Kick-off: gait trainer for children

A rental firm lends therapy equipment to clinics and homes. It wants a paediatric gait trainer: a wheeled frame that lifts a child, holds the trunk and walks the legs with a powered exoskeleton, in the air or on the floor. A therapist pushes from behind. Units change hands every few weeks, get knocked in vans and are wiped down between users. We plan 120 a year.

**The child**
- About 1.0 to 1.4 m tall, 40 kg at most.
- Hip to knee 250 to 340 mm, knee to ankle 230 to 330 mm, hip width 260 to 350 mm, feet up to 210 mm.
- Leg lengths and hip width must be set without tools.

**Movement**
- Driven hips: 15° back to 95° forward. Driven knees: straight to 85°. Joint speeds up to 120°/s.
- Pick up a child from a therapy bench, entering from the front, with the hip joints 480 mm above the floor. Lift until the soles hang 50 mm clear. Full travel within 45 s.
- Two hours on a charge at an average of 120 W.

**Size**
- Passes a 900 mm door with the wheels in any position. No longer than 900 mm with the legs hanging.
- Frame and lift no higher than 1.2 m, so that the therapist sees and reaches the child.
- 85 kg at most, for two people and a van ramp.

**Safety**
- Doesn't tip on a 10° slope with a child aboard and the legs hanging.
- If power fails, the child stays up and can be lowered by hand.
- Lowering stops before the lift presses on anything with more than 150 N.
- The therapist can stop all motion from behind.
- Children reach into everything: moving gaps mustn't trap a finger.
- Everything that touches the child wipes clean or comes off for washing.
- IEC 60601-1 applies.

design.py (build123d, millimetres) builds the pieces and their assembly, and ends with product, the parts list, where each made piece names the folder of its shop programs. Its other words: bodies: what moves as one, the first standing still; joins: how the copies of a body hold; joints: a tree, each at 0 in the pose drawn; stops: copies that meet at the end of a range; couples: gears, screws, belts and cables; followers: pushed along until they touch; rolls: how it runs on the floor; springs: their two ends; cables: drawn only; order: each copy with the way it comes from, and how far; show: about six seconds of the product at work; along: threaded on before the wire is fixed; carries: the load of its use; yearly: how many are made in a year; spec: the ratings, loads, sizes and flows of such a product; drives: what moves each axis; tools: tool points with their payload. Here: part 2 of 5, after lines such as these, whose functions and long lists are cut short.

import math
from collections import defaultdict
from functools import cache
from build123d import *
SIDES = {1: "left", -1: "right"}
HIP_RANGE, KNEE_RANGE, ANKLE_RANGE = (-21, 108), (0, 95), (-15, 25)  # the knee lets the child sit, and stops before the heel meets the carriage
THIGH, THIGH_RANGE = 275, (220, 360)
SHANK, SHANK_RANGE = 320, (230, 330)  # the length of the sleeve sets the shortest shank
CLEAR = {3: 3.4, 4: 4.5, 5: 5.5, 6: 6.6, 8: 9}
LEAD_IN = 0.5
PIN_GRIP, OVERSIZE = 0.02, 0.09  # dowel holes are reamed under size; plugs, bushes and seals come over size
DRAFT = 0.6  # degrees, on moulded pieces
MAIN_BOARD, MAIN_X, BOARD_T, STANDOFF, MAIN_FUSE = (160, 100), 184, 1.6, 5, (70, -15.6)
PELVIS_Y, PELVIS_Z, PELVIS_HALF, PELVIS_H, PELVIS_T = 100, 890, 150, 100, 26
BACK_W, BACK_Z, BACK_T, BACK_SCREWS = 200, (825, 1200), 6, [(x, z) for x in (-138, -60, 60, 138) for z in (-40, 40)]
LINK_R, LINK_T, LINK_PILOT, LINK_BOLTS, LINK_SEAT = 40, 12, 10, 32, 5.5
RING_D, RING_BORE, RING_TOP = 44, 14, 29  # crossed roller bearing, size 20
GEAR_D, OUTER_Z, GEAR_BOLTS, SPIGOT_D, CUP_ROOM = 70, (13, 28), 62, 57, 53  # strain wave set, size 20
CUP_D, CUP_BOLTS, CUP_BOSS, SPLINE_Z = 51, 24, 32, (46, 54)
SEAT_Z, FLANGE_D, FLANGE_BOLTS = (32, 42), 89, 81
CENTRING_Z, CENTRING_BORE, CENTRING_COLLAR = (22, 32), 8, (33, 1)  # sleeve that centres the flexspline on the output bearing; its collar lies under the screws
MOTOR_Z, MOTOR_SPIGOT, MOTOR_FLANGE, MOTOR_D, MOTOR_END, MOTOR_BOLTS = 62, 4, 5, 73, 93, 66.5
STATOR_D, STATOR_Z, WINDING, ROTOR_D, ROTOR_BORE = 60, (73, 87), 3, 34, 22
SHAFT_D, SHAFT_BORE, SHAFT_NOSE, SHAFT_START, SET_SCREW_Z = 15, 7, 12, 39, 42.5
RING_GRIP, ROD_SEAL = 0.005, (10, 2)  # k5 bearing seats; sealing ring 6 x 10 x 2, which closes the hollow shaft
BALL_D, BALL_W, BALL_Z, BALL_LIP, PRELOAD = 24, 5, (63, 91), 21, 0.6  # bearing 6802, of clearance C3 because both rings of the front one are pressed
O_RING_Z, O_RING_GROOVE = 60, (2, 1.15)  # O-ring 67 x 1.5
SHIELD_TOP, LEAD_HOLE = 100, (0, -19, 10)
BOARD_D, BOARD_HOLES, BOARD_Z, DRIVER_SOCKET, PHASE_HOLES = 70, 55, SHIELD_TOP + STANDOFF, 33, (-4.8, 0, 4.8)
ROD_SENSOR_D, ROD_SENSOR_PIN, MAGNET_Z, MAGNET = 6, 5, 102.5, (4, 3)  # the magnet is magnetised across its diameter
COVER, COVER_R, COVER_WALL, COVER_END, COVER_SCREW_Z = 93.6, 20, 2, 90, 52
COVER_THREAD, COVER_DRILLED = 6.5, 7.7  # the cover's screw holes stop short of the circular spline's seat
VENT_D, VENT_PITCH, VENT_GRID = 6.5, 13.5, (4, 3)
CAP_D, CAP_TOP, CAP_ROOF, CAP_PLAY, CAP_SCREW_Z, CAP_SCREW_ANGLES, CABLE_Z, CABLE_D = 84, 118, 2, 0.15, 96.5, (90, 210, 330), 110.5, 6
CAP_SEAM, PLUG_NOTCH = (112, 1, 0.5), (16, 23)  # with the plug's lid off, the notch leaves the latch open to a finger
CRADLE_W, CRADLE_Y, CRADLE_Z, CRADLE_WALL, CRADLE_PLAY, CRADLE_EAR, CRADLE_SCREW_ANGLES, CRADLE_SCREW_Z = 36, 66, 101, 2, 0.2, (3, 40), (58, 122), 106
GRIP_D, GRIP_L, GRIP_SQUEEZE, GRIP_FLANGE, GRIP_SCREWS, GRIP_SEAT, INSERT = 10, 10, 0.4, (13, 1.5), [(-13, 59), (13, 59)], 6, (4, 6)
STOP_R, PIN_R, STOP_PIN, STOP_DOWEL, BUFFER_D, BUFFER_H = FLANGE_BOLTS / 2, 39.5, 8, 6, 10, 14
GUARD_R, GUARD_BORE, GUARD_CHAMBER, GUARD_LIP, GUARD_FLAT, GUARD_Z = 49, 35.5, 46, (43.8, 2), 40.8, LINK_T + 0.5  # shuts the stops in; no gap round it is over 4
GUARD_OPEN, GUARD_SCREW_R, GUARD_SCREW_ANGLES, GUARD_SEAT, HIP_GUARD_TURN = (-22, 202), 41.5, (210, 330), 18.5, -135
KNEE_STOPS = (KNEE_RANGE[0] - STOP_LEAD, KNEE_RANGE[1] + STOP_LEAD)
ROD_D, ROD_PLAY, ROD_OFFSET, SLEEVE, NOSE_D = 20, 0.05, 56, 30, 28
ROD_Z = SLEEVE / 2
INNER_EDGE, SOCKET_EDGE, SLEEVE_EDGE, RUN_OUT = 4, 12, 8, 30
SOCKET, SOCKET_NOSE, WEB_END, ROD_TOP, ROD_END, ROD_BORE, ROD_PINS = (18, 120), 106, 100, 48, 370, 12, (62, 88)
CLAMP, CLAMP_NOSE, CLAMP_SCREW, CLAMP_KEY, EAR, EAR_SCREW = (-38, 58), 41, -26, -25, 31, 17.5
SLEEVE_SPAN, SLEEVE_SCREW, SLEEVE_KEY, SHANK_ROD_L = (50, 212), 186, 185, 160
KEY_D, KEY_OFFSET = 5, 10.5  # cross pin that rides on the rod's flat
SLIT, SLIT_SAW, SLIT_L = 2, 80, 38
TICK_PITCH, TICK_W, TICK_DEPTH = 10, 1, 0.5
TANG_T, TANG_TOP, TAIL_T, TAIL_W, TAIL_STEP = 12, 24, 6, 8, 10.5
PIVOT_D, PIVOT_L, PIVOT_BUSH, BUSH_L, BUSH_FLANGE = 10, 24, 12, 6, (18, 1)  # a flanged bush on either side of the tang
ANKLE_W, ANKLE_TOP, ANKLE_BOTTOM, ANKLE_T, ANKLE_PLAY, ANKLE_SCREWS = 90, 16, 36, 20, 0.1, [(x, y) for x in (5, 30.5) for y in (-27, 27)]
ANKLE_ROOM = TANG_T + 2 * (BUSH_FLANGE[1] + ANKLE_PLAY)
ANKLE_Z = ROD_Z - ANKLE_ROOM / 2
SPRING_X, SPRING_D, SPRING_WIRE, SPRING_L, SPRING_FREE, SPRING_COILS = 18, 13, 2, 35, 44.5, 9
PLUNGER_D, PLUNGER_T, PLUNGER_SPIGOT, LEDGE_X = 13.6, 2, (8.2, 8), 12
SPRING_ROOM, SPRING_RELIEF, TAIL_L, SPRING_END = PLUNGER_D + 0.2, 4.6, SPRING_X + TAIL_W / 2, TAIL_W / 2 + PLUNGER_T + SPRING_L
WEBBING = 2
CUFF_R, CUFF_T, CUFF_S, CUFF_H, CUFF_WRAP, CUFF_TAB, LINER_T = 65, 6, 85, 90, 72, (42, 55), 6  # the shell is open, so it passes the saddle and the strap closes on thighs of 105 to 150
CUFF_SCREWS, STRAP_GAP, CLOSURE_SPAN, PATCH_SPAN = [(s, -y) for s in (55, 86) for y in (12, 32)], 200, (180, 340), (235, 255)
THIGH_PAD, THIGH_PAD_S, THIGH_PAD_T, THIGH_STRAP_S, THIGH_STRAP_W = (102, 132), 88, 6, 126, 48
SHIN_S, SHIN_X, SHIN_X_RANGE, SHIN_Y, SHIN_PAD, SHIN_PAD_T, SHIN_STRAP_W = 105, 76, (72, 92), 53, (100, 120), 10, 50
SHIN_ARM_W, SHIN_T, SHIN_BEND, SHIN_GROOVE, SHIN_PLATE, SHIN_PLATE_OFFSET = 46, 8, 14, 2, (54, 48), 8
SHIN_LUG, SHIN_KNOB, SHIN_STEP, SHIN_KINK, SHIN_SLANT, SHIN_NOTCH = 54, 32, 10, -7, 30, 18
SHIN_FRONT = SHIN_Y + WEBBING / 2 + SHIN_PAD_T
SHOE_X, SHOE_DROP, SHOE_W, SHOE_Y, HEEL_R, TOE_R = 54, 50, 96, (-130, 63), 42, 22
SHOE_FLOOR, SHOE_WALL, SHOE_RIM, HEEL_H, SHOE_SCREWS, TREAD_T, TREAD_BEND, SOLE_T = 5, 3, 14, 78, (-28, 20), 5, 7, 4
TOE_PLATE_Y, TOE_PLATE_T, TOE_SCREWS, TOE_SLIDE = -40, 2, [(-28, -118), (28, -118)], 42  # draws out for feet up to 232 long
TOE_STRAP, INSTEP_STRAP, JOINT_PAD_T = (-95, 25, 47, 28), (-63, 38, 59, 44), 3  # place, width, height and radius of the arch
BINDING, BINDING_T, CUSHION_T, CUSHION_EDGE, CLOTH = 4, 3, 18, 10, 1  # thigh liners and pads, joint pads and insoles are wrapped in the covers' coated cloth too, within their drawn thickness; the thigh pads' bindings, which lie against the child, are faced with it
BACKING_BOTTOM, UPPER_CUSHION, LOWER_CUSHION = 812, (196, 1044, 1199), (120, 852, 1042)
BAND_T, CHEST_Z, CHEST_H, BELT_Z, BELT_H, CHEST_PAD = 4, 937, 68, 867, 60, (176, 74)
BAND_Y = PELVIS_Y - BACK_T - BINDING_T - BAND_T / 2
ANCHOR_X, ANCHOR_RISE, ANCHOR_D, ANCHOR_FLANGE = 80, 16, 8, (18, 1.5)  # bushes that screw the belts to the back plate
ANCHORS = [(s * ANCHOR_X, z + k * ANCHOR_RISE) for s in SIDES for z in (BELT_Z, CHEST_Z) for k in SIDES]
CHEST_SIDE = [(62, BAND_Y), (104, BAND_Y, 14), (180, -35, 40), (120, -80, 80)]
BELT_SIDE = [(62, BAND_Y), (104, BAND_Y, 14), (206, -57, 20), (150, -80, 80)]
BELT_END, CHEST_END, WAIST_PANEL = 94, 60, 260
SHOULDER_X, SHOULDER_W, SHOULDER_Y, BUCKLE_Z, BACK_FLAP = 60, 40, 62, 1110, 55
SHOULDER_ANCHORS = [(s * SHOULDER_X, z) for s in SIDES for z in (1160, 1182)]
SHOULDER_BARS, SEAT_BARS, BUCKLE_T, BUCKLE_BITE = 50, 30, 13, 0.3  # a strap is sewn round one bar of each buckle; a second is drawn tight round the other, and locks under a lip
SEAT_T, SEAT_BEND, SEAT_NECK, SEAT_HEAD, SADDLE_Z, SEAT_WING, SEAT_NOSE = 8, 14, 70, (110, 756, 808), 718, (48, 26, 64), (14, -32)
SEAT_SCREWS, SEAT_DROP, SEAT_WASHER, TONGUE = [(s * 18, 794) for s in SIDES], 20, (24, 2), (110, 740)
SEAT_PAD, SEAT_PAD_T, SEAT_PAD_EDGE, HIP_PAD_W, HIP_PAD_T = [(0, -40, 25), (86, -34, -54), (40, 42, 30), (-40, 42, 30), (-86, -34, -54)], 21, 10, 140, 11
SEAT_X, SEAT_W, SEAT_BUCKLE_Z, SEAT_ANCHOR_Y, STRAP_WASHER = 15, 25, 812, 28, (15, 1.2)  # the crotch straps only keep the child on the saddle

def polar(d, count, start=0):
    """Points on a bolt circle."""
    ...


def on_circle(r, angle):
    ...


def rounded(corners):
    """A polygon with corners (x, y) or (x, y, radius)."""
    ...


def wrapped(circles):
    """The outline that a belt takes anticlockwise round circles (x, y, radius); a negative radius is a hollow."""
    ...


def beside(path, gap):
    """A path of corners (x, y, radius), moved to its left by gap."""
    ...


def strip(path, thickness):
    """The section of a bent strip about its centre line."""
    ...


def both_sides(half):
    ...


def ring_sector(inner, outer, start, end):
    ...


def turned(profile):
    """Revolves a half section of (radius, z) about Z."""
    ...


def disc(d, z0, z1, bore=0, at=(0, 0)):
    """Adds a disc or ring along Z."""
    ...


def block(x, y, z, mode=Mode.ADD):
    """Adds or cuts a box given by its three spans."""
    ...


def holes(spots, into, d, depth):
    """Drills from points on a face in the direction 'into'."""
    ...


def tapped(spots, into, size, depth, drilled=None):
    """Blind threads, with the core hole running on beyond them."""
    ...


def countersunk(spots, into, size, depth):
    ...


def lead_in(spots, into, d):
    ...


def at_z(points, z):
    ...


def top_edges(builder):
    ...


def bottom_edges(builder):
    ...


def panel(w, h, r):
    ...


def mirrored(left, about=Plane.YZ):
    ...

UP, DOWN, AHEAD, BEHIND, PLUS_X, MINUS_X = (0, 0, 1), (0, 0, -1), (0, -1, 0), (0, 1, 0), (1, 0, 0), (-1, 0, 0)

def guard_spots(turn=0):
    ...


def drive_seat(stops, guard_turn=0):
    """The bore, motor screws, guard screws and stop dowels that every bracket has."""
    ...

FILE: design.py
@cache
def make_back_plate():
    """Its wings close the channel of the width bars from end to end; the seat arm is clamped to its tongue."""
    w, h, (low, high), tongue, play = BACK_W / 2, PELVIS_H / 2, (z - PELVIS_Z for z in BACK_Z), TONGUE[0] / 2, (CLEAR[8] - 8) / 2
    with BuildPart() as plate:
        extrude(rounded(both_sides([(tongue, TONGUE[1] - PELVIS_Z, 12), (tongue, low, 20), (w, low, 8), (w, -h, 6), (PELVIS_HALF, -h, 6), (PELVIS_HALF, h, 6), (w, h, 12), (w, high, 12)])), BACK_T)
        with BuildSketch():
            with Locations((0, 165)):
                with GridLocations(56, 0, 3, 1):
                    SlotOverall(170, 30, rotation=90)  # lightening slots
            with Locations(*[(x, z - PELVIS_Z - SEAT_DROP / 2) for x, z in SEAT_SCREWS]):
                SlotCenterToCenter(SEAT_DROP - 2 * play, CLEAR[8], rotation=90)
        extrude(amount=BACK_T, mode=Mode.SUBTRACT)
        countersunk(at_z(BACK_SCREWS, BACK_T), DOWN, 5, BACK_T)
        holes([(x, z - PELVIS_Z, 0) for x, z in ANCHORS + SHOULDER_ANCHORS], UP, 5, BACK_T)
    return plate.part


SEAT_BACK = PELVIS_Y - BACK_T - SEAT_T
SEAT_THREADS, STRAP_THREADS = [(x, SEAT_BACK, z) for x, z in SEAT_SCREWS], [(s * SEAT_X, SEAT_ANCHOR_Y, SADDLE_Z) for s in SIDES]


@cache
def make_seat_arm():
    neck, (width, low, high), (wing, front, rear), t = SEAT_NECK / 2, SEAT_HEAD, SEAT_WING, SEAT_T
    y, z = SEAT_BACK + t / 2, SADDLE_Z - t / 2
    with BuildPart() as arm:
        extrude(Plane.YZ * strip([(y, low), (y, z, SEAT_BEND + t / 2), (rear, z)], t), neck, both=True)
        extrude(Plane.XZ.offset(-SEAT_BACK) * rounded(both_sides([(neck, low - 14), (neck, low, 10), (width / 2, low, 8), (width / 2, high, 12)])), t, dir=BEHIND)
        extrude(Pos(0, 0, SADDLE_Z) * rounded(both_sides([(*SEAT_NOSE, 12), (wing, front, 20), (wing, rear, 7), (neck, rear, 5), (neck, rear + 7)])), -t)
        holes(SEAT_THREADS, BEHIND, 8, t)
        holes(STRAP_THREADS, DOWN, 5, t)
    return arm.part


# ================================================================ joint drive
FIT, GRIP = 0.03, 0.015  # taken off every spigot's diameter, and off the seat of the fixed rotor bearing


def gear_housing_profile():
    c, neck, spigot, start = LEAD_IN, (GEAR_D - FIT) / 2, (SPIGOT_D - FIT) / 2, OUTER_Z[1] - 1.8
    return [(CUP_ROOM / 2, start), (spigot - c, start), (spigot, start + c), (spigot, OUTER_Z[1]), (neck - c, OUTER_Z[1]), (neck, OUTER_Z[1] + c), (neck, SEAT_Z[1]),
            (FLANGE_D / 2 - c, SEAT_Z[1]), (FLANGE_D / 2, SEAT_Z[1] + c), (FLANGE_D / 2, MOTOR_Z - c), (FLANGE_D / 2 - c, MOTOR_Z),
            (GEAR_D / 2 + c, MOTOR_Z), (GEAR_D / 2, MOTOR_Z - 2 * c), (GEAR_D / 2, SPLINE_Z[0]), (CUP_ROOM / 2, SPLINE_Z[0])]


@cache
def make_gear_housing():
    neck = SPLINE_Z[0] - OUTER_Z[1]
    with BuildPart() as housing:
        turned(gear_housing_profile())
        tapped(at_z(polar(GEAR_BOLTS, 8), OUTER_Z[1]), UP, 3, 10, neck)
        tapped(at_z(polar(GEAR_BOLTS, 8, 22.5), SPLINE_Z[0]), DOWN, 3, 10, neck)
        holes(at_z(polar(FLANGE_BOLTS, 4, 45), MOTOR_Z), DOWN, CLEAR[4], MOTOR_Z - SEAT_Z[1])
        for s in SIDES:
            tapped([(s * FLANGE_D / 2, 0, COVER_SCREW_Z)], (-s, 0, 0), 3, COVER_THREAD, COVER_DRILLED)
    return housing.part


def motor_housing_profile():
    c, spigot, start, flange = LEAD_IN, (GEAR_D - FIT) / 2, MOTOR_Z - MOTOR_SPIGOT, MOTOR_Z + MOTOR_FLANGE
    wall, seat, rim = BALL_Z[0] + BALL_W, (BALL_D - GRIP) / 2, (MOTOR_D - CAP_PLAY) / 2
    return [(BALL_D / 2 + c, start), (spigot - 0.3, start), (spigot, start + 0.3), (spigot, MOTOR_Z), (FLANGE_D / 2 - c, MOTOR_Z), (FLANGE_D / 2, MOTOR_Z + c),
            (FLANGE_D / 2, flange - c), (FLANGE_D / 2 - c, flange), (rim, flange), (rim, MOTOR_END - 0.3), (rim - 0.3, MOTOR_END),
            (STATOR_D / 2 + c, MOTOR_END), (STATOR_D / 2, MOTOR_END - c), (STATOR_D / 2, STATOR_Z[0]), (STATOR_D / 2 - 1.5, STATOR_Z[0]), (STATOR_D / 2 - 1.5, wall),
            (seat + c, wall), (seat, wall - c), (seat, BALL_Z[0]), (BALL_LIP / 2, BALL_Z[0]), (BALL_LIP / 2, MOTOR_Z), (BALL_D / 2, MOTOR_Z), (BALL_D / 2, start + c)]


@cache
def make_motor_housing():
    width, depth = O_RING_GROOVE
    root = GEAR_D / 2 - depth
    with BuildPart() as housing:
        turned(motor_housing_profile())
        revolve(Plane.XZ * rounded([(root, O_RING_Z - width / 2), (root + 2, O_RING_Z - width / 2), (root + 2, O_RING_Z + width / 2), (root, O_RING_Z + width / 2)]), Axis.Z, mode=Mode.SUBTRACT)
        holes(at_z(polar(FLANGE_BOLTS, 4, 45), MOTOR_Z), UP, CLEAR[4], MOTOR_FLANGE)
        tapped(at_z(polar(MOTOR_BOLTS, 4, 45), MOTOR_END), DOWN, 3, 7)
    return housing.part


def end_shield_profile():
    c, spigot, rim, seat = LEAD_IN, (STATOR_D - FIT) / 2, (MOTOR_D - CAP_PLAY) / 2, BALL_Z[1] + BALL_W + PRELOAD
    return [(BALL_D / 2 + c, BALL_Z[1]), (spigot - c, BALL_Z[1]), (spigot, BALL_Z[1] + c), (spigot, MOTOR_END), (rim, MOTOR_END), (rim, SHIELD_TOP - 0.3), (rim - 0.3, SHIELD_TOP),
            (5, SHIELD_TOP), (5, seat), (BALL_D / 2, seat), (BALL_D / 2, BALL_Z[1] + c)]


@cache
def make_end_shield():
    thick = SHIELD_TOP - BALL_Z[1]
    with BuildPart() as shield:
        turned(end_shield_profile())
        holes(at_z(polar(MOTOR_BOLTS, 4, 45), SHIELD_TOP), DOWN, CLEAR[3], SHIELD_TOP - MOTOR_END)
        tapped(at_z(polar(BOARD_HOLES, 3, 30), SHIELD_TOP), DOWN, 3, 7, thick)
        holes([(*LEAD_HOLE[:2], SHIELD_TOP)], DOWN, LEAD_HOLE[2], thick)
        for a in CAP_SCREW_ANGLES:
            tapped([(*on_circle(MOTOR_D / 2, a), CAP_SCREW_Z)], (*on_circle(-1, a), 0), 3, 6)
    return shield.part


def rotor_shaft_profile(grinding_stock=0):
    c, nose, seat, hub, collar = 0.3, (SHAFT_NOSE - 0.02) / 2, (SHAFT_D + RING_GRIP) / 2 + grinding_stock, (ROTOR_BORE - 0.04) / 2, 8.8
    front, end = BALL_Z[0] + BALL_W, BALL_Z[1] + BALL_W
    return [(SHAFT_BORE / 2, SHAFT_START), (nose - c, SHAFT_START), (nose, SHAFT_START + c), (nose, SPLINE_Z[1]), (seat - 0.5, SPLINE_Z[1]), (seat, SPLINE_Z[1] + 1.5), (seat, front),
            (collar, front), (collar, front + 2), (hub + 2, front + 2), (hub + 2, STATOR_Z[0] - 1), (hub, STATOR_Z[0] - 1), (hub, STATOR_Z[1] + 1 - c), (hub - c, STATOR_Z[1] + 1),
            (collar, STATOR_Z[1] + 1), (collar, BALL_Z[1]), (seat, BALL_Z[1]), (seat, end - c), (seat - c, end),
            (ROD_SEAL[0] / 2 + c, end), (ROD_SEAL[0] / 2, end - c), (ROD_SEAL[0] / 2, end - ROD_SEAL[1]), (SHAFT_BORE / 2, end - ROD_SEAL[1])]


SHAFT_FLAT, SHAFT_FLAT_L = 5.5, 7


@cache
def make_rotor_shaft():
    with BuildPart() as shaft:
        turned(rotor_shaft_profile())
        block((SHAFT_FLAT, SHAFT_NOSE), (-SHAFT_NOSE, SHAFT_NOSE), (SHAFT_START, SHAFT_START + SHAFT_FLAT_L), Mode.SUBTRACT)
    return shaft.part


def encoder_rod_profile():
    pin, r, cup = (ROD_SENSOR_PIN + 0.03) / 2, ROD_SENSOR_D / 2, (MAGNET[0] + 0.1) / 2
    return [(0, 1), (pin - 0.4, 1), (pin, 2), (pin, LINK_PILOT), (r, LINK_PILOT), (r, MAGNET_Z - 1), (r - 0.4, MAGNET_Z), (cup, MAGNET_Z), (cup, MAGNET_Z - MAGNET[1]), (0, MAGNET_Z - MAGNET[1])]


@cache
def make_encoder_rod():
    with BuildPart() as rod:
        turned(encoder_rod_profile())
    return rod.part


def centring_sleeve_profile():
    bore, r, (start, end), (d, t) = CENTRING_BORE / 2, (RING_BORE - FIT) / 2, CENTRING_Z, CENTRING_COLLAR
    return [(bore, start), (r - LEAD_IN, start), (r, start + 2 * LEAD_IN), (r, end), (d / 2, end), (d / 2, end + t), (bore, end + t)]


@cache
def make_centring_sleeve():
    with BuildPart() as sleeve:
        turned(centring_sleeve_profile())
        holes(at_z(polar(CUP_BOLTS, 6, 30), CENTRING_Z[1]), UP, CLEAR[5], CENTRING_COLLAR[1])
    return sleeve.part


@cache
def make_stop_guard():
    """Fills the slot between link and bracket. The stop pin runs in its chamber, and the flat passes the knee's clamp."""
    lip_r, lip_t = GUARD_LIP
    with BuildPart() as guard:
        disc(2 * GUARD_R, GUARD_Z, SEAT_Z[0], 2 * GUARD_BORE)
        block((-GUARD_R, GUARD_R), (-GUARD_R - 1, -GUARD_FLAT), (0, SEAT_Z[1]), Mode.SUBTRACT)
        extrude(ring_sector(GUARD_BORE - 1, lip_r, *GUARD_OPEN), SEAT_Z[0], mode=Mode.SUBTRACT)
        extrude(Pos(0, 0, GUARD_Z + lip_t) * ring_sector(GUARD_BORE - 1, GUARD_CHAMBER, *GUARD_OPEN), SEAT_Z[0], mode=Mode.SUBTRACT)
        holes(at_z(guard_spots(), 0), UP, CLEAR[3], SEAT_Z[0])
        holes(at_z(guard_spots(), 0), UP, 6.2, GUARD_SEAT)
        holes(at_z(polar(FLANGE_BOLTS, 8)[5:], SEAT_Z[0]), DOWN, 6, 2)  # room for the tips of the motor screws
    return guard.part


@cache
def make_driver_board():
    with BuildPart() as board:
        disc(BOARD_D, 0, BOARD_T)
        holes([(0, DRIVER_SOCKET - 4.6, 0)], UP, 3, BOARD_T)  # the socket's peg
        holes([(x, LEAD_HOLE[1], 0) for x in PHASE_HOLES], UP, 1.6, BOARD_T)
        holes(at_z(polar(BOARD_HOLES, 3, 30), 0), UP, 3.2, BOARD_T)
    return board.part


def cover_side(z):
    """Half the cover's width at a height."""
    return COVER / 2 - math.tan(math.radians(DRAFT)) * (z - SEAT_Z[1])


def cover_body(inset=0):
    with BuildPart() as body:
        extrude(Pos(0, 0, SEAT_Z[1]) * panel(COVER - 2 * inset, COVER - 2 * inset, COVER_R - inset), COVER_END - SEAT_Z[1] - inset, taper=DRAFT)
        fillet(top_edges(body), 3.5 - inset)
    return body.part


VENTS = [(VENT_PITCH * (i - (VENT_GRID[0] - 1) / 2), -COVER, (SEAT_Z[1] + COVER_END) / 2 + VENT_PITCH * (j - (VENT_GRID[1] - 1) / 2)) for i in range(VENT_GRID[0]) for j in range(VENT_GRID[1])]
COVER_HOLE = MOTOR_D + 0.8


@cache
def make_drive_cover():
    with BuildPart() as cover:
        add(cover_body())
        add(cover_body(COVER_WALL), mode=Mode.SUBTRACT)
        holes([(0, 0, COVER_END)], DOWN, COVER_HOLE, COVER_WALL)
        holes(VENTS, BEHIND, VENT_D, COVER)
        holes([(COVER, 0, COVER_SCREW_Z)], MINUS_X, CLEAR[3], 2 * COVER)
    return cover.part


def drive_cap_profile():
    r, bore, roof = CAP_D / 2, MOTOR_D / 2, CAP_TOP - CAP_ROOF
    return [(bore + LEAD_IN, COVER_END), (r - 0.3, COVER_END), (r, COVER_END + 0.3), (r, CAP_TOP - 1.5), (r - 1.5, CAP_TOP), (0, CAP_TOP), (0, roof), (bore, roof), (bore, COVER_END + LEAD_IN)]


def plug_notch():
    width, start = PLUG_NOTCH
    return Pos(0, start + CAP_D / 4) * panel(width, CAP_D / 2, 4.5)


@cache
def make_drive_cap():
    z, width, depth = CAP_SEAM
    with BuildPart() as cap:
        turned(drive_cap_profile())
        revolve(Plane.XZ * Pos(CAP_D / 2, z) * panel(2 * depth, width, 0), Axis.Z, mode=Mode.SUBTRACT)
        extrude(Pos(0, 0, BOARD_Z) * plug_notch(), CAP_TOP - BOARD_Z, mode=Mode.SUBTRACT)
        for a in CAP_SCREW_ANGLES:
            countersunk([(*on_circle(CAP_D / 2, a), CAP_SCREW_Z)], (*on_circle(-1, a), 0), 3, 7)
        for a in CRADLE_SCREW_ANGLES:
            holes([(*on_circle(CAP_D / 2, a), CRADLE_SCREW_Z)], (*on_circle(-1, a), 0), 3, 7)
    return cap.part


def plug_box(start, z0, z1):
    """One half of the plug's housing, with the room for the plug and the seat of the bush."""
    half, room = CRADLE_W / 2, PLUG_NOTCH[0] / 2
    extrude(Pos(0, 0, z0) * rounded([(-half, start, 6), (half, start, 6), (half, CRADLE_Y, 6), (-half, CRADLE_Y, 6)]), z1 - z0)
    block((-room, room), (0, CRADLE_Y - GRIP_L), (CRADLE_Z + CRADLE_WALL, CAP_TOP), Mode.SUBTRACT)
    holes([(0, CRADLE_Y, CABLE_Z)], AHEAD, GRIP_D, GRIP_L)


@cache
def make_plug_cradle():
    r, (ear, wrap) = CAP_D / 2, CRADLE_EAR
    with BuildPart() as cradle:
        extrude(Pos(0, 0, CRADLE_Z) * ring_sector(r, r + ear + 0.5, 90 - wrap, 90 + wrap), CABLE_Z - CRADLE_Z)
        plug_box(PLUG_NOTCH[1], CRADLE_Z, CABLE_Z)
        holes([(0, 0, CRADLE_Z)], UP, CAP_D, CAP_TOP)
        holes(at_z(GRIP_SCREWS, CABLE_Z), DOWN, INSERT[0], INSERT[1] + 1.5)
        for a in CRADLE_SCREW_ANGLES:
            holes([(*on_circle(r - 1, a), CRADLE_SCREW_Z)], (*on_circle(1, a), 0), CLEAR[3], 2 * ear)
            holes([(*on_circle(r + ear, a), CRADLE_SCREW_Z)], (*on_circle(1, a), 0), 6.2, ear)
    return cradle.part


@cache
def make_plug_lid():
    """Its lip lies over the notch in the cap."""
    with BuildPart() as lid:
        plug_box(PLUG_NOTCH[1] - 4, CABLE_Z, CAP_TOP + CRADLE_WALL)
        holes([(0, 0, CABLE_Z)], UP, CAP_D + 2 * CRADLE_PLAY, CAP_TOP + CRADLE_PLAY - CABLE_Z)
        chamfer(top_edges(lid), 0.6)
        holes(at_z(GRIP_SCREWS, CABLE_Z), UP, CLEAR[3], CAP_TOP)
        holes(at_z(GRIP_SCREWS, CABLE_Z + GRIP_SEAT), UP, 6.2, CAP_TOP)
    return lid.part


@cache
def make_joint_pad():
    with BuildPart() as pad:
        disc(2 * (LINK_R - INNER_EDGE), -JOINT_PAD_T, 0)
    return pad.part


# ================================================================ links
def output_face():
    """Pilot, screws, encoder rod and stop pin where a link meets its drive."""
    holes([(0, 0, LINK_T)], DOWN, RING_D, LINK_T - LINK_PILOT)
    lead_in([(0, 0, LINK_T)], DOWN, RING_D)
    holes(at_z(polar(LINK_BOLTS, 6), 0), UP, CLEAR[5], LINK_T)
    holes(at_z(polar(LINK_BOLTS, 6), 0), UP, 9.5, LINK_SEAT)
    holes([(0, 0, 0)], UP, ROD_SENSOR_PIN, LINK_T)
    holes([(PIN_R, 0, 0)], UP, STOP_PIN - PIN_GRIP, LINK_T)
    lead_in([(0, 0, LINK_PILOT)], DOWN, ROD_SENSOR_PIN)
    lead_in([(PIN_R, 0, LINK_T)], DOWN, STOP_PIN - PIN_GRIP)


def round_nose(start, end):
    """Leaves only a round nose of the sleeve between two heights, and nothing beyond."""
    with BuildSketch(Plane.YZ.offset(start)) as waste:
        with Locations((-ROD_OFFSET, ROD_Z)):
            Rectangle(2 * SLEEVE, SLEEVE + 2)
            Circle(NOSE_D / 2, mode=Mode.SUBTRACT)
    extrude(waste.sketch, end - start, dir=PLUS_X, mode=Mode.SUBTRACT)
    block((end, end + 2 * RUN_OUT), (-2 * ROD_OFFSET, 0), (-1, SLEEVE + 1), Mode.SUBTRACT)


def slit_path(mouth, way, y):
    """The centre of the slitting saw, from outside the sleeve's mouth to where it stops."""
    centre = y - ROD_D / 2 + 4 - SLIT_SAW / 2
    return (mouth - way * SLIT_SAW, centre), (mouth + way * SLIT_L, centre)


def slit(mouth, way, y):
    (x0, centre), (x1, _) = slit_path(mouth, way, y)
    outline = wrapped([(x0, centre, SLIT_SAW / 2), (x1, centre, SLIT_SAW / 2)])
    extrude(Pos(0, 0, ROD_Z - SLIT / 2) * outline, SLIT, mode=Mode.SUBTRACT)


def clamp_thread(x, y, lever_z):
    """The lever's stud passes the near jaw and screws into the far one."""
    into = DOWN if lever_z else UP
    holes([(x, y, lever_z)], into, CLEAR[6], SLEEVE / 2)
    holes([(x, y, lever_z)], into, 6, SLEEVE)


def socket_outline():
    far = SOCKET[1] + RUN_OUT
    return wrapped([(SOCKET[0] + SLEEVE / 2, -ROD_OFFSET, SLEEVE / 2), (far, -ROD_OFFSET, SLEEVE / 2)])


def thigh_link_outline():
    far, r = SOCKET[1] + RUN_OUT, SLEEVE / 2
    return wrapped([(0, 0, LINK_R), (-14, -50, 10), (SOCKET[0] + r, -ROD_OFFSET, r), (far, -ROD_OFFSET, r), (SOCKET_NOSE, r - ROD_OFFSET + 6, -6), (WEB_END - 10, -10, 10)])


@cache
def make_left_thigh_link():
    with BuildPart() as socket:
        extrude(socket_outline(), SLEEVE)
        fillet(top_edges(socket), SOCKET_EDGE)
    with BuildPart() as link:
        extrude(thigh_link_outline(), LINK_T)
        add(socket.part)
        fillet(bottom_edges(link), INNER_EDGE)
        round_nose(SOCKET_NOSE, SOCKET[1])
        output_face()
        holes([(SOCKET[1], -ROD_OFFSET, ROD_Z)], MINUS_X, ROD_D, SOCKET[1] - ROD_TOP + 2)
        lead_in([(SOCKET[1], -ROD_OFFSET, ROD_Z)], MINUS_X, ROD_D)
        holes([(s, -ROD_OFFSET, 0) for s in ROD_PINS], UP, 5, SLEEVE)
        holes(at_z(CUFF_SCREWS, 0), UP, 5, LINK_T)
    return link.part


@cache
def make_right_thigh_link():
    return mirrored(make_left_thigh_link())


def clamp_outline():
    near, far, front, ear, rear = CLAMP[0] - RUN_OUT, CLAMP[1] + RUN_OUT, -ROD_OFFSET - SLEEVE / 2, -ROD_OFFSET - EAR, -ROD_OFFSET + SLEEVE / 2
    return rounded([(near, rear, 10), (near, ear, 10), (CLAMP_SCREW + 12, ear, 14), (CLAMP_SCREW + 30, front, 14), (far, front, 10), (far, rear, 10)])


def knee_ring():
    return wrapped([(0, 0, GUARD_R), (-22, -ROD_OFFSET + 4, 8), (22, -ROD_OFFSET + 4, 8)])


def knee_bracket_body(lever_z):
    ring = knee_ring()
    with BuildPart() as bracket:
        extrude(clamp_outline(), SLEEVE)
        fillet(top_edges(bracket) + bottom_edges(bracket), SLEEVE_EDGE)
        with BuildSketch(Plane.XY.offset(ROD_Z)):  # the rear outer edge stays square, where the ring joins
            add(clamp_outline())
            with Locations((0, -ROD_OFFSET + SLEEVE / 2)):
                Rectangle(4 * ROD_OFFSET, SLEEVE, mode=Mode.INTERSECT)
        extrude(amount=SLEEVE - ROD_Z)
        with BuildSketch(Plane.XY.offset(SLEEVE)):
            add(ring)
            add(clamp_outline(), mode=Mode.INTERSECT)
        extrude(amount=SEAT_Z[0] - SLEEVE)
        block((CLAMP[0] - 2 * RUN_OUT, CLAMP[0]), (-2 * ROD_OFFSET, 0), (-1, SLEEVE + 1), Mode.SUBTRACT)
        round_nose(CLAMP_NOSE, CLAMP[1])
        extrude(Pos(0, 0, SEAT_Z[0]) * ring, SEAT_Z[1] - SEAT_Z[0])
        drive_seat(KNEE_STOPS)
        holes([(CLAMP[0], -ROD_OFFSET, ROD_Z)], PLUS_X, ROD_D, CLAMP[1] - CLAMP[0])
        lead_in([(CLAMP[0], -ROD_OFFSET, ROD_Z)], PLUS_X, ROD_D)
        clamp_thread(CLAMP_SCREW, -ROD_OFFSET - EAR_SCREW, lever_z)
        holes([(CLAMP_KEY, -ROD_OFFSET + KEY_OFFSET, 0)], UP, KEY_D - PIN_GRIP, SEAT_Z[1])
        slit(CLAMP[0], 1, -ROD_OFFSET)
    return bracket.part


@cache
def make_left_knee_bracket():
    return knee_bracket_body(0)


@cache
def make_right_knee_bracket():
    return mirrored(knee_bracket_body(SLEEVE))


def sleeve_edge():
    """The shank's sleeve from its front edge, past the clamp ear, to the shin arm's lug on its rear edge."""
    r, far = SLEEVE / 2, SLEEVE_SPAN[1] + RUN_OUT
    return [(SLEEVE_SCREW - 26, -r, 14), (SLEEVE_SCREW - 10, -EAR, 14), (far, -EAR, 10), (far, r, 10), (SHIN_S + 35, r, 8), (SHIN_S + 27, SHIN_LUG, 12), (SHIN_S - 27, SHIN_LUG, 12), (SHIN_S - 35, r, 8)]


def sleeve_outline():
    return rounded([(SLEEVE_SPAN[0], SLEEVE / 2, 12), (SLEEVE_SPAN[0], -SLEEVE / 2, 12), *sleeve_edge()])


def shank_link_outline():
    with BuildSketch() as outline:
        add(rounded([(0, SLEEVE / 2), (0, -SLEEVE / 2), *sleeve_edge()]))
        Circle(LINK_R)
        fillet([v for v in outline.vertices() if 0 < v.X < LINK_R], 25)
    return outline.face()


def shank_link_body(lever_z):
    end = SLEEVE_SPAN[1]
    with BuildPart() as sleeve:
        extrude(sleeve_outline(), SLEEVE)
        fillet(top_edges(sleeve), SLEEVE_EDGE)
    with BuildPart() as link:
        extrude(shank_link_outline(), LINK_T)
        add(sleeve.part)
        fillet(bottom_edges(link), INNER_EDGE)
        block((end, end + 2 * RUN_OUT), (-2 * EAR, 2 * EAR), (-1, SLEEVE + 1), Mode.SUBTRACT)
        block((SHIN_S - SHIN_ARM_W / 2 - 0.2, SHIN_S + SHIN_ARM_W / 2 + 0.2), (-2 * EAR, 2 * EAR), (-1, SHIN_GROOVE), Mode.SUBTRACT)
        output_face()
        holes([(end, 0, ROD_Z)], MINUS_X, ROD_D, end - SHANK_RANGE[0] + SHANK_ROD_L + 2)
        lead_in([(end, 0, ROD_Z)], MINUS_X, ROD_D)
        holes([(SHIN_S, SHIN_KNOB, 0)], UP, CLEAR[6], SLEEVE)
        clamp_thread(SLEEVE_SCREW, -EAR_SCREW, lever_z)
        holes([(SLEEVE_KEY, KEY_OFFSET, 0)], UP, KEY_D - PIN_GRIP, SLEEVE)
        slit(end, -1, 0)
    return link.part


@cache
def make_left_shank_link():
    return shank_link_body(0)


@cache
def make_right_shank_link():
    return mirrored(shank_link_body(SLEEVE))


ROD_R = (ROD_D - ROD_PLAY) / 2
THIGH_FLAT = tuple(s + CLAMP_KEY for s in THIGH_RANGE)
SHANK_FLAT = tuple(SLEEVE_KEY - s for s in SHANK_RANGE[::-1])
THIGH_TICKS = range(SOCKET[1] + 2, THIGH_RANGE[1] + CLAMP[0] + 1, TICK_PITCH)
SHANK_TICKS = range(SLEEVE_SPAN[1] - SHANK_RANGE[1], -TANG_TOP, TICK_PITCH)


def flat_and_scale(flat, ticks):
    """The flat that the cross pin rides on, whose ends stop the slide, and the length scale on the front."""
    y, r = KEY_OFFSET, KEY_D / 2 + 0.05
    extrude(wrapped([(flat[0] + 0.05, y, r), (flat[1] - 0.05, y, r)]), ROD_D, both=True, mode=Mode.SUBTRACT)
    with Locations(*[(x, -ROD_R, 0) for x in ticks]):
        Box(TICK_W, 2 * TICK_DEPTH, ROD_D, mode=Mode.SUBTRACT)


@cache
def make_thigh_rod():
    """X is measured from the hip."""
    with BuildPart() as rod:
        with BuildSketch(Plane.YZ.offset(ROD_TOP)):
            Circle(ROD_R)
            Circle(ROD_BORE / 2, mode=Mode.SUBTRACT)
        extrude(amount=ROD_END - ROD_TOP)
        flat_and_scale(THIGH_FLAT, THIGH_TICKS)
        holes([(s, 0, -ROD_D) for s in ROD_PINS], UP, 5, 2 * ROD_D)
    return rod.part

def tang_outline():
    w = TAIL_W / 2
    return rounded([(-SHANK_ROD_L, -ROD_D), (3, -ROD_D), (3, -ROD_D / 2), (TAIL_STEP - 1, -w, 4), (TAIL_L, -w, w), (TAIL_L, w, w), (TAIL_STEP - 1, w, 4), (3, ROD_D / 2), (3, ROD_D), (-SHANK_ROD_L, ROD_D)])


@cache
def make_shank_rod():
    """X is measured from the ankle."""
    with BuildPart() as rod:
        with BuildSketch(Plane.YZ.offset(-SHANK_ROD_L)):
            Circle(ROD_R)
        extrude(amount=SHANK_ROD_L + TAIL_L)
        for s in SIDES:
            block((-TANG_TOP, TAIL_L), (-ROD_D, ROD_D), (s * TANG_T / 2, s * ROD_D), Mode.SUBTRACT)
            block((TAIL_STEP, TAIL_L), (-ROD_D, ROD_D), (s * TAIL_T / 2, s * ROD_D), Mode.SUBTRACT)
        extrude(tang_outline(), ROD_D, both=True, mode=Mode.INTERSECT)
        holes([(0, 0, -ROD_D)], UP, PIVOT_D - PIN_GRIP, 2 * ROD_D)
        flat_and_scale(SHANK_FLAT, SHANK_TICKS)
    return rod.part


def ankle_pocket():
    """Room for the tang and both springs. Its two upper walls stop the rod, and its corners are relieved so that springs and plungers sit flat."""
    wall = lambda angle, s, along: (Vector(0, s * ROD_R) + Vector(-along, 0)).rotate(Axis.Z, -angle)
    rear, front = ([tuple(wall(a, s, k))[:2] for k in (5, 30)] for a, s in ((ANKLE_RANGE[1], 1), (ANKLE_RANGE[0], -1)))
    x0, x1, w, wide = SPRING_X - SPRING_ROOM / 2, SPRING_X + SPRING_ROOM / 2, TAIL_W / 2, SPRING_RELIEF
    relief = lambda x, side, y0, y1: [(x + side * wide / 2, y, wide / 2 - 0.1) for y in (y0, y1)]
    lower = [(x0, 14, 2), (x0, SPRING_END - wide, 0), *relief(x0, -1, SPRING_END - wide, SPRING_END), *relief(x1, 1, SPRING_END, SPRING_END - wide), (x1, SPRING_END - wide, 0),
             (x1, w + wide, 0), *relief(x1, 1, w + wide, w), (LEDGE_X, w, 1)]
    return rounded([rear[1], front[1], (*front[0], 6), *[(x, -y, r) for x, y, r in lower], *lower[::-1], (*rear[0], 6)])


TAIL_DEPTH = (ANKLE_ROOM + TAIL_T) / 2 + 0.3


def tail_pocket():
    """The tail swings through the ledge; what is left of it stops the plungers."""
    return rounded([(LEDGE_X - 5, -10, 3.5), (TAIL_L + 0.5, -10, 3.5), (TAIL_L + 0.5, 10, 3.5), (LEDGE_X - 5, 10, 3.5)])


@cache
def make_left_ankle_housing():
    with BuildPart() as housing:
        extrude(Pos(0, 0, ANKLE_Z) * ankle_outline(), ANKLE_T)
        fillet(top_edges(housing), 2)
        extrude(Pos(0, 0, ANKLE_Z) * ankle_pocket(), ANKLE_ROOM, mode=Mode.SUBTRACT)
        extrude(Pos(0, 0, ANKLE_Z) * tail_pocket(), TAIL_DEPTH, mode=Mode.SUBTRACT)
        holes([(0, 0, ANKLE_Z)], UP, PIVOT_BUSH, ANKLE_T)
        lead_in([(0, 0, ANKLE_Z + ANKLE_ROOM)], UP, PIVOT_BUSH)
        holes(at_z(ANKLE_SCREWS, ANKLE_Z), UP, CLEAR[4], ANKLE_T)
    return housing.part


def ankle_outline(bottom=ANKLE_BOTTOM, r=5):
    """The shoulders slope as far as the ankle swings, so they clear the sleeve at the shortest shank."""
    half, slope = ANKLE_W / 2, math.radians(ANKLE_RANGE[1])
    apex = -ANKLE_TOP / math.cos(slope)
    shoulder = apex + half * math.tan(slope)
    return rounded([(apex, 0, ANKLE_TOP), (shoulder, -half, 8), (bottom, -half, r), (bottom, half, r), (shoulder, half, 8)])


@cache
def make_right_ankle_housing():
    return mirrored(make_left_ankle_housing())


@cache
def make_ankle_spring():
    with BuildPart() as spring:
        disc(SPRING_D, 0, SPRING_L, SPRING_D - 2 * SPRING_WIRE)
    return spring.part


def ankle_plunger_profile():
    r, (d, length) = PLUNGER_D / 2, PLUNGER_SPIGOT
    return [(0, 0), (r, 0), (r, PLUNGER_T), (d / 2, PLUNGER_T), (d / 2, PLUNGER_T + length - 1), (d / 2 - 1, PLUNGER_T + length), (0, PLUNGER_T + length)]


@cache
def make_ankle_plunger():
    with BuildPart() as plunger:
        turned(ankle_plunger_profile())
    return plunger.part


# ================================================================ feet: Z is up from the top of the foot plate, under the middle of the shoe
def shoe_outline(inset=0):
    w, (toe, heel) = SHOE_W / 2 - inset, SHOE_Y
    return rounded([(-w, toe + inset, TOE_R - inset), (w, toe + inset, TOE_R - inset), (w, heel - inset, HEEL_R - inset), (-w, heel - inset, HEEL_R - inset)])


UPRIGHT_X = SHOE_X + ANKLE_Z - TREAD_T / 2


@cache
def make_left_foot_plate():
    t, bend = TREAD_T, TREAD_BEND + TREAD_T / 2
    side = Plane((UPRIGHT_X - t / 2, 0, SHOE_DROP), x_dir=DOWN, z_dir=PLUS_X)
    with BuildPart() as plate:
        extrude(shoe_outline(), -t)
        extrude(Plane.XZ * strip([(0, -t / 2), (UPRIGHT_X, -t / 2, bend), (UPRIGHT_X, TREAD_BEND + 1)], t), ANKLE_W / 2, both=True)
        extrude(side * ankle_outline(SHOE_DROP - TREAD_BEND, 0), t)
        holes([side.from_local_coords((x, y, 0)) for x, y in ANKLE_SCREWS], PLUS_X, 4, t)
        holes([side.origin], PLUS_X, PIVOT_BUSH, t)
        holes([(0, y, 0) for y in SHOE_SCREWS] + at_z(TOE_SCREWS, 0), DOWN, 4, t)
    return plate.part


@cache
def make_right_foot_plate():
    return mirrored(make_left_foot_plate())


@cache
def make_sole():
    with BuildPart() as sole:
        extrude(shoe_outline(), SOLE_T)
    return sole.part


def footbed(front, rear):
    """The floor of the shoe between two places along it."""
    w, r = SHOE_W / 2 - SHOE_WALL - 0.5, (TOE_R - SHOE_WALL, 3) if front == SHOE_Y[0] else (3, HEEL_R - SHOE_WALL - 0.5)
    return rounded([(-w, front, r[0]), (w, front, r[0]), (w, rear, r[1]), (-w, rear, r[1])])


@cache
def make_insole():
    with BuildPart() as insole:
        extrude(footbed(TOE_PLATE_Y + 0.5, SHOE_Y[1] - SHOE_WALL - 0.5), TOE_PLATE_T + SOLE_T)
    return insole.part


def toe_layer(thickness, slot, play):
    with BuildPart() as layer:
        extrude(footbed(SHOE_Y[0], TOE_PLATE_Y), thickness)
        for x, y in TOE_SCREWS:
            extrude(wrapped([(x, y + play, slot / 2), (x, y + TOE_SLIDE - play, slot / 2)]), thickness, mode=Mode.SUBTRACT)
    return layer.part


@cache
def make_toe_plate():
    return toe_layer(TOE_PLATE_T, CLEAR[4], (CLEAR[4] - 4) / 2)


@cache
def make_toe_insole():
    return toe_layer(SOLE_T, 9, 0)


@cache
def make_shoe():
    """Heel cup and low sides, open at the toe; both foot straps pass under it in a groove."""
    toe, heel, rim_end = SHOE_Y[0] - 1, SHOE_Y[1] + 1, SHOE_Y[0] + TOE_R
    side = rounded([(toe, 0), (heel, 0), (heel, HEEL_H), (2, HEEL_H, 12), (-12, 42, 40), (-44, SHOE_RIM, 20), (rim_end + 4, SHOE_RIM, 5), (rim_end, SHOE_FLOOR), (toe, SHOE_FLOOR)])
    groove = TOE_STRAP[0] - TOE_STRAP[1] / 2 - 0.3, INSTEP_STRAP[0] + INSTEP_STRAP[1] / 2 + 0.3
    with BuildPart() as shoe:
        extrude(shoe_outline(), HEEL_H)
        extrude(Pos(0, 0, SHOE_FLOOR) * shoe_outline(SHOE_WALL), HEEL_H, mode=Mode.SUBTRACT)
        extrude(Plane.YZ * side, SHOE_W, both=True, mode=Mode.INTERSECT)
        block((-SHOE_W, SHOE_W), groove, (0, WEBBING), Mode.SUBTRACT)
        fillet(shoe.edges().filter_by(Axis.Y).filter_by_position(Axis.Z, WEBBING, WEBBING), WEBBING)
        countersunk([(0, y, SHOE_FLOOR) for y in SHOE_SCREWS], DOWN, 4, SHOE_FLOOR)
        holes(at_z(TOE_SCREWS, 0), UP, CLEAR[4], SHOE_FLOOR)
    return shoe.part


def strap(path, width, thickness=WEBBING):
    """Webbing or padded tape bent to a path, centred on Z."""
    with BuildPart() as band:
        extrude(strip(path, thickness), width / 2, both=True)
    return band.part


STRAP_X = SHOE_W / 2 + WEBBING / 2 + 0.2


def foot_strap(_, width, top, r):
    """A loop round the shoe and the foot, open at the top."""
    return strap(both_sides([(0.5, top), (STRAP_X, top, r), (STRAP_X, WEBBING / 2, 1.5 * WEBBING)]), width)


def foot_closure(_, width, top, r):
    """Hook tape that is sewn to one tail of the loop and closes on the other."""
    return strap(both_sides([(STRAP_X + WEBBING, SHOE_RIM - 3), (STRAP_X + WEBBING, top + WEBBING, r + WEBBING)]), width - 4)


@cache
def make_toe_strap():
    return foot_strap(*TOE_STRAP)


@cache
def make_toe_closure():
    return foot_closure(*TOE_STRAP)


@cache
def make_instep_strap():
    return foot_strap(*INSTEP_STRAP)


@cache
def make_instep_closure():
    return foot_closure(*INSTEP_STRAP)


@cache
def make_ankle_strap():
    out = WEBBING / 2
    back, side = SHOE_Y[1] + out, SHOE_W / 2 + out
    return strap(both_sides([(0.5, back), (side, back, HEEL_R + out), (side, -42, 34)]), 28)


# ================================================================ cuffs: Z is the limb's axis, -Y its front
@cache
def make_left_thigh_shell():
    top, reach, r = CUFF_H / 2, CUFF_TAB[0], 6
    low = top - CUFF_TAB[1]
    with BuildPart() as shell:
        extrude(ring_sector(CUFF_R - CUFF_T, CUFF_R, 0, CUFF_WRAP), top, both=True)
        extrude(Plane.YZ.offset(CUFF_R) * rounded([(0, top), (-reach, top, r), (-reach, low, r), (-1, low, r - 1), (-1, -top), (0, -top)]), CUFF_T, dir=MINUS_X)
        holes([(CUFF_R, y, CUFF_S - s) for s, y in CUFF_SCREWS], MINUS_X, 6, CUFF_T)
    return shell.part


@cache
def make_right_thigh_shell():
    return mirrored(make_left_thigh_shell())


@cache
def make_thigh_liner():
    with BuildPart() as liner:
        extrude(ring_sector(CUFF_R - CUFF_T - LINER_T, CUFF_R - CUFF_T, 2, CUFF_WRAP + 5), CUFF_H / 2 + 3, both=True)
    return liner.part


def pad_half_width(radius, inset):
    return THIGH_PAD[0] / 2 * radius / (CUFF_R - THIGH_PAD_T) - inset


def curved_pad(radius, thickness, inset):
    """A shield-shaped pad that lies round the front of the thigh."""
    w, h = pad_half_width(radius, inset), THIGH_PAD[1] / 2 - inset
    outline = rounded([(-w, -h, 12), (w, -h, 12), (w, h, 38 - inset), (-w, h, 38 - inset)])
    skin = Face.extrude(Edge.make_three_point_arc((-radius, 0, -2 * h), (0, -radius, -2 * h), (radius, 0, -2 * h)), (0, 0, 4 * h))
    patch = (skin & Solid.extrude(Plane.XZ * outline, (0, -2 * radius, 0))).faces()[0]
    with BuildPart() as pad:
        thicken(patch, thickness, normal_override=BEHIND)
    return pad.part


@cache
def make_thigh_pad():
    return curved_pad(CUFF_R, THIGH_PAD_T, 2.5)


@cache
def make_thigh_pad_binding():
    return curved_pad(CUFF_R - THIGH_PAD_T, WEBBING, -1.5)


@cache
def make_thigh_strap():
    with BuildPart() as band:
        extrude(ring_sector(CUFF_R, CUFF_R + WEBBING, STRAP_GAP + 1, STRAP_GAP + 359), THIGH_STRAP_W / 2, both=True)
    return band.part


@cache
def make_thigh_closure():
    """Hook tape that is sewn to one end of the strap and laps the other by up to 165."""
    with BuildPart() as tape:
        extrude(ring_sector(CUFF_R + WEBBING, CUFF_R + 2 * WEBBING, *CLOSURE_SPAN), THIGH_STRAP_W / 2 - 2, both=True)
    return tape.part


@cache
def make_thigh_patch():
    """Covers the seam of the hook tape."""
    with BuildPart() as patch:
        extrude(ring_sector(CUFF_R + 2 * WEBBING, CUFF_R + 3 * WEBBING, *PATCH_SPAN), THIGH_STRAP_W / 2, both=True)
    return patch.part


SHIN_ARM_Y = -(SHIN_FRONT + WEBBING + 1.5 * SHIN_T)
SHIN_ARM_X = SHIN_GROOVE - SHIN_T / 2
SHIN_SLOPE, SHIN_ARM_R = math.tan(math.radians(SHIN_SLANT)), SHIN_BEND + SHIN_T / 2
SHIN_ARM_PATH = [(SHIN_ARM_X, SHIN_KNOB + 12), (SHIN_ARM_X, SHIN_KINK, SHIN_ARM_R), (SHIN_ARM_X + (SHIN_ARM_Y - SHIN_KINK) * SHIN_SLOPE, SHIN_ARM_Y, SHIN_ARM_R), (-SHIN_X_RANGE[1] - 14, SHIN_ARM_Y)]
SHIN_HOLES = [(SHIN_GROOVE, SHIN_KNOB - k * SHIN_STEP, 0) for k in range(3)]


@cache
def make_shin_arm():
    near, far = SHIN_X_RANGE
    with BuildPart() as arm:
        extrude(strip(SHIN_ARM_PATH, SHIN_T), SHIN_ARM_W / 2, both=True)
        fillet(arm.edges().filter_by(Axis.Y).group_by(Axis.X)[0], 10)
        fillet(arm.edges().filter_by(Axis.X).group_by(Axis.Y)[-1], 10)
        holes(SHIN_HOLES, MINUS_X, 6, SHIN_T)
        with BuildSketch(Plane.XZ.offset(-SHIN_ARM_Y)):
            with Locations((-(near + far) / 2, 0)):
                SlotCenterToCenter(far - near, CLEAR[6])
        extrude(amount=SHIN_T, both=True, mode=Mode.SUBTRACT)
    return arm.part


@cache
def make_shin_plate():
    with BuildPart() as plate:
        extrude(Pos(-SHIN_PLATE_OFFSET, 0) * panel(*SHIN_PLATE, 8), SHIN_T)
        holes([(0, 0, 0)], UP, 6, SHIN_T)
    return plate.part


def shin_outline(inset):
    """The arm and the strap pass through the notch."""
    w, h, notch = SHIN_PAD[0] / 2 - inset, SHIN_PAD[1] / 2 - inset, SHIN_STRAP_W / 2 + 1 + inset
    half = [(w - SHIN_NOTCH, notch, 4 + inset), (w, notch, 13 - inset), (w, h, 20 - inset), (-w, h, 20 - inset)]
    return rounded(half + [(x, -y, r) for x, y, r in half[::-1]])


def boxed(w, h):
    return lambda inset: panel(w - 2 * inset, h - 2 * inset, 12 - inset)


# Cushions: outline at an inset and thickness, both with the cover on, and the foam's edge radius
SHIN_CUSHION = (lambda inset: shin_outline(3 + inset), SHIN_PAD_T, 8)
CHEST_CUSHION = (boxed(CHEST_PAD[0] - 2 * BINDING, CHEST_PAD[1] - 2 * BINDING), 6, 3)
SHOULDER_CUSHION, LUMBAR_CUSHION = ((boxed(w, z1 - z0), CUSHION_T, CUSHION_EDGE) for w, z0, z1 in (UPPER_CUSHION, LOWER_CUSHION))
HIP_CUSHION = (boxed(HIP_PAD_W, SEAT_HEAD[2] - SEAT_HEAD[1]), HIP_PAD_T, 8)
SEAT_CUSHION = (lambda inset: wrapped([(x, y, r - inset) for x, y, r in SEAT_PAD]), SEAT_PAD_T, SEAT_PAD_EDGE)
HIP_COVER, SEAT_COVER = ((outline, t + WEBBING, edge) for outline, t, edge in (HIP_CUSHION, SEAT_CUSHION))  # these go down over the edge of their binding


def cushion(outline, t, edge, inset=CLOTH):
    """The foam inside a cover."""
    with BuildPart() as pad:
        extrude(outline(inset), t - inset)
        fillet(top_edges(pad), edge + CLOTH - inset)
    return pad.part


def cover(*size):
    """Wipe-clean PU-coated stretch cloth. It is sewn to the binding all round, with 6 of allowance turned under"""
    with BuildPart() as skin:
        add(cushion(*size, 0))
        add(cushion(*size), mode=Mode.SUBTRACT)
    return skin.part


def cloth(w, h, t, corner):
    with BuildPart() as piece:
        extrude(panel(w, h, corner), t)
    return piece.part


@cache
def make_shin_cushion():
    return cushion(*SHIN_CUSHION)


@cache
def make_shin_cover():
    return cover(*SHIN_CUSHION)


@cache
def make_shin_binding():
    with BuildPart() as binding:
        extrude(shin_outline(0), WEBBING)
    return binding.part


@cache
def make_shin_strap():
    """Runs along the inside of the arm and over the shin plate, where the knob clamps it."""
    x, (corner, front, r) = SHIN_PAD[0] / 2 + 2, beside(SHIN_ARM_PATH, -(SHIN_T + WEBBING) / 2)[2]
    corner += SHIN_X
    with BuildPart() as band:
        add(strap([(0.5, x), (x, x, 50), (x, front + (x - corner) / SHIN_SLOPE, 20), (corner, front, r), (-x, front, r), (-x, x, 50), (-0.5, x)], SHIN_STRAP_W))
        holes([(0, front + WEBBING / 2, 0)], AHEAD, CLEAR[6], WEBBING)
    return band.part


@cache
def make_shin_closure():
    """Hook tape that closes the shin strap behind the calf."""
    x = SHIN_PAD[0] / 2 + 2 + WEBBING
    return strap(both_sides([(x, -10), (x, x, 50 + WEBBING)]), SHIN_STRAP_W - 4)


# ================================================================ trunk harness
@cache
def make_back_binding():
    """Hangs over the top of the back plate; the origin is on the plate's face, at its top edge."""
    w, low, r = BACK_W / 2 + BINDING, BACKING_BOTTOM - BACK_Z[1], BACK_T / 2
    with BuildPart() as backing:
        extrude(rounded([(-w, low, 12), (w, low, 12), (w, 0), (-w, 0)]), BINDING_T)
        extrude(Plane.YZ * Pos(0, -r) * ring_sector(r, r + BINDING_T, -90, 90), w, both=True)
        extrude(Pos(0, 0, -BACK_T) * rounded([(-w, -BACK_FLAP, 12), (w, -BACK_FLAP, 12), (w, 0), (-w, 0)]), -BINDING_T)
        holes([(x, z - BACK_Z[1], 0) for x, z in ANCHORS], UP, ANCHOR_D, BINDING_T)
        holes([(x, z - BACK_Z[1], -BACK_T) for x, z in SHOULDER_ANCHORS], DOWN, ANCHOR_D, BINDING_T)
    return backing.part


def anchor_bush_profile():
    bore, length, (d, t) = CLEAR[5] / 2, BINDING_T + BAND_T, ANCHOR_FLANGE
    return [(bore, 0), (ANCHOR_D / 2 - 0.3, 0), (ANCHOR_D / 2, 0.3), (ANCHOR_D / 2, length), (d / 2, length), (d / 2, length + t), (bore, length + t)]


@cache
def make_anchor_bush():
    with BuildPart() as bush:
        turned(anchor_bush_profile())
    return bush.part


@cache
def make_shoulder_cushion():
    return cushion(*SHOULDER_CUSHION)


@cache
def make_shoulder_cover():
    return cover(*SHOULDER_CUSHION)


@cache
def make_lumbar_cushion():
    return cushion(*LUMBAR_CUSHION)


@cache
def make_lumbar_cover():
    return cover(*LUMBAR_CUSHION)


def facing_tape(side, end, height):
    """Loop-faced webbing on the outside of a belt, from the rear of its flank to its rounded end."""
    path = beside(side + [(end, side[-1][1])], (BAND_T + WEBBING) / 2)
    (x0, y0, _), (x1, y1, _) = path[1:3]
    with BuildPart() as tape:
        extrude(strip([(x0 + 0.15 * (x1 - x0), y0 + 0.15 * (y1 - y0)), *path[2:]], WEBBING), height / 2 - BINDING, both=True)
        fillet(tape.edges().filter_by(Axis.Y).group_by(Axis.X)[0], 14)
    return tape.part


def half_band(side, end, height):
    """One half of a belt, from its anchors to its free end."""
    with BuildPart() as band:
        add(strap(side + [(end, side[-1][1])], height, BAND_T))
        fillet(band.edges().filter_by(Axis.Y).group_by(Axis.Y)[0], 14 + BINDING)
        holes([(ANCHOR_X, BAND_Y + BAND_T / 2, k * ANCHOR_RISE) for k in SIDES], AHEAD, ANCHOR_D, BAND_T)
    return band.part


@cache
def make_chest_band():
    return half_band(CHEST_SIDE, CHEST_END, CHEST_H)


@cache
def make_chest_strap():
    return facing_tape(CHEST_SIDE, CHEST_END + BINDING, CHEST_H)


@cache
def make_chest_binding():
    return cloth(*CHEST_PAD, BINDING_T, 12)


@cache
def make_chest_pad():
    return cushion(*CHEST_CUSHION)


@cache
def make_chest_cover():
    return cover(*CHEST_CUSHION)


@cache
def make_waist_belt():
    return half_band(BELT_SIDE, BELT_END, BELT_H)


@cache
def make_waist_panel():
    return cloth(WAIST_PANEL, BELT_H, BAND_T, 12)


@cache
def make_waist_strap():
    """The loop facing of the waist panel."""
    return cloth(WAIST_PANEL - 2 * BINDING, BELT_H - 2 * BINDING, WEBBING, 12 - BINDING)


@cache
def make_belt_tab():
    return facing_tape(BELT_SIDE, BELT_END + BINDING, BELT_H)


WING_T, WING_H = 5, 188


@cache
def make_side_wing():
    with BuildPart() as wing:
        extrude(rounded([(7, 0, 5), (112, 0, 5), (112, CHEST_H - 4, 20), (7, WING_H + 10, 4)]), WING_T / 2, both=True)
    return wing.part


def loop(t):
    """From the middle of a buckle's bar to the middle of the strap that goes round it."""
    return 1.5 * t + 0.5


# The straps are drawn in the side view: X to the rear, Y up
CHEST_FRONT, PANEL_BACK = CHEST_SIDE[-1][1] - BAND_T / 2 - 2 * WEBBING, BELT_SIDE[-1][1] + 1.5 * BAND_T + WEBBING
SHOULDER_BUCKLE_Y, SEAT_BUCKLE_Y = SHOULDER_Y - loop(BAND_T), PANEL_BACK + WEBBING / 2 + loop(WEBBING)


def round_bar(y, z, t, heading, side, length):
    """The end of a strap that runs up (+1) or down (-1) to a buckle's bar, comes back on the given side and lies on itself."""
    arrive, leave, apex, flat = y - side * loop(t), y + side * loop(t), z + heading * loop(t), y - side * (loop(t) - t - 0.2)
    return [(arrive, apex, 1.5 * t), (leave, apex, 1.5 * t), (leave, z - heading * 5 * t, 3 * t), (flat, z - heading * 8 * t, 3 * t), (flat, z - heading * length)]


@cache
def make_shoulder_strap():
    back, top = PELVIS_Y + BINDING_T + BAND_T / 2, BACK_Z[1]
    end = round_bar(SHOULDER_BUCKLE_Y, BUCKLE_Z + SHOULDER_BARS / 2, BAND_T, -1, -1, 1.5 * SHOULDER_W)
    with BuildPart() as band:
        add(strap([(back, top - BACK_FLAP), (back, top + 14, 14), (SHOULDER_Y, top + 14, 16), *end], SHOULDER_W, BAND_T))
        holes([(back - BAND_T / 2, z, 0) for x, z in SHOULDER_ANCHORS if x > 0], PLUS_X, ANCHOR_D, BAND_T)
    return band.part


@cache
def make_shoulder_tail():
    """From the back of the chest pad, over the chest band and through the buckle."""
    front, end = CHEST_FRONT + WEBBING / 2, round_bar(SHOULDER_BUCKLE_Y, BUCKLE_Z - SHOULDER_BARS / 2, WEBBING, 1, -1, 60)
    return strap([(front, CHEST_Z - 30), (front, CHEST_Z + CHEST_H / 2 + 4, 4), (end[0][0], CHEST_Z + 65, 20), *end], SHOULDER_W)


@cache
def make_seat_strap():
    """From its screw under the seat arm, round the nose of the saddle and through the buckle."""
    low, bar = SADDLE_Z - SEAT_T - WEBBING / 2, SEAT_BUCKLE_Z - SEAT_BARS / 2
    end = round_bar(SEAT_BUCKLE_Y, bar, WEBBING, 1, -1, 36)
    with BuildPart() as band:
        add(strap([(SEAT_ANCHOR_Y + 20, low), (PANEL_BACK - 3, low, 10), (end[0][0], bar - 40, 20), *end], SEAT_W))
        holes([(SEAT_ANCHOR_Y, low - WEBBING / 2, 0)], BEHIND, CLEAR[5], WEBBING)
    return band.part


@cache
def make_seat_tail():
    """Hangs the buckle from the inside of the waist panel."""
    top, bar = BELT_Z + BELT_H / 2 - BINDING, SEAT_BUCKLE_Z + SEAT_BARS / 2
    return strap([(PANEL_BACK + WEBBING / 2, top), *round_bar(SEAT_BUCKLE_Y, bar, WEBBING, -1, 1, top - bar - BINDING)], SEAT_W)


def binding_under(outline, *_):
    with BuildPart() as binding:
        extrude(outline(CLOTH), WEBBING)
    return binding.part


@cache
def make_seat_binding():
    return binding_under(*SEAT_CUSHION)


@cache
def make_seat_pad():
    return cushion(*SEAT_CUSHION)


@cache
def make_seat_cover():
    return cover(*SEAT_COVER)


@cache
def make_hip_binding():
    return binding_under(*HIP_CUSHION)
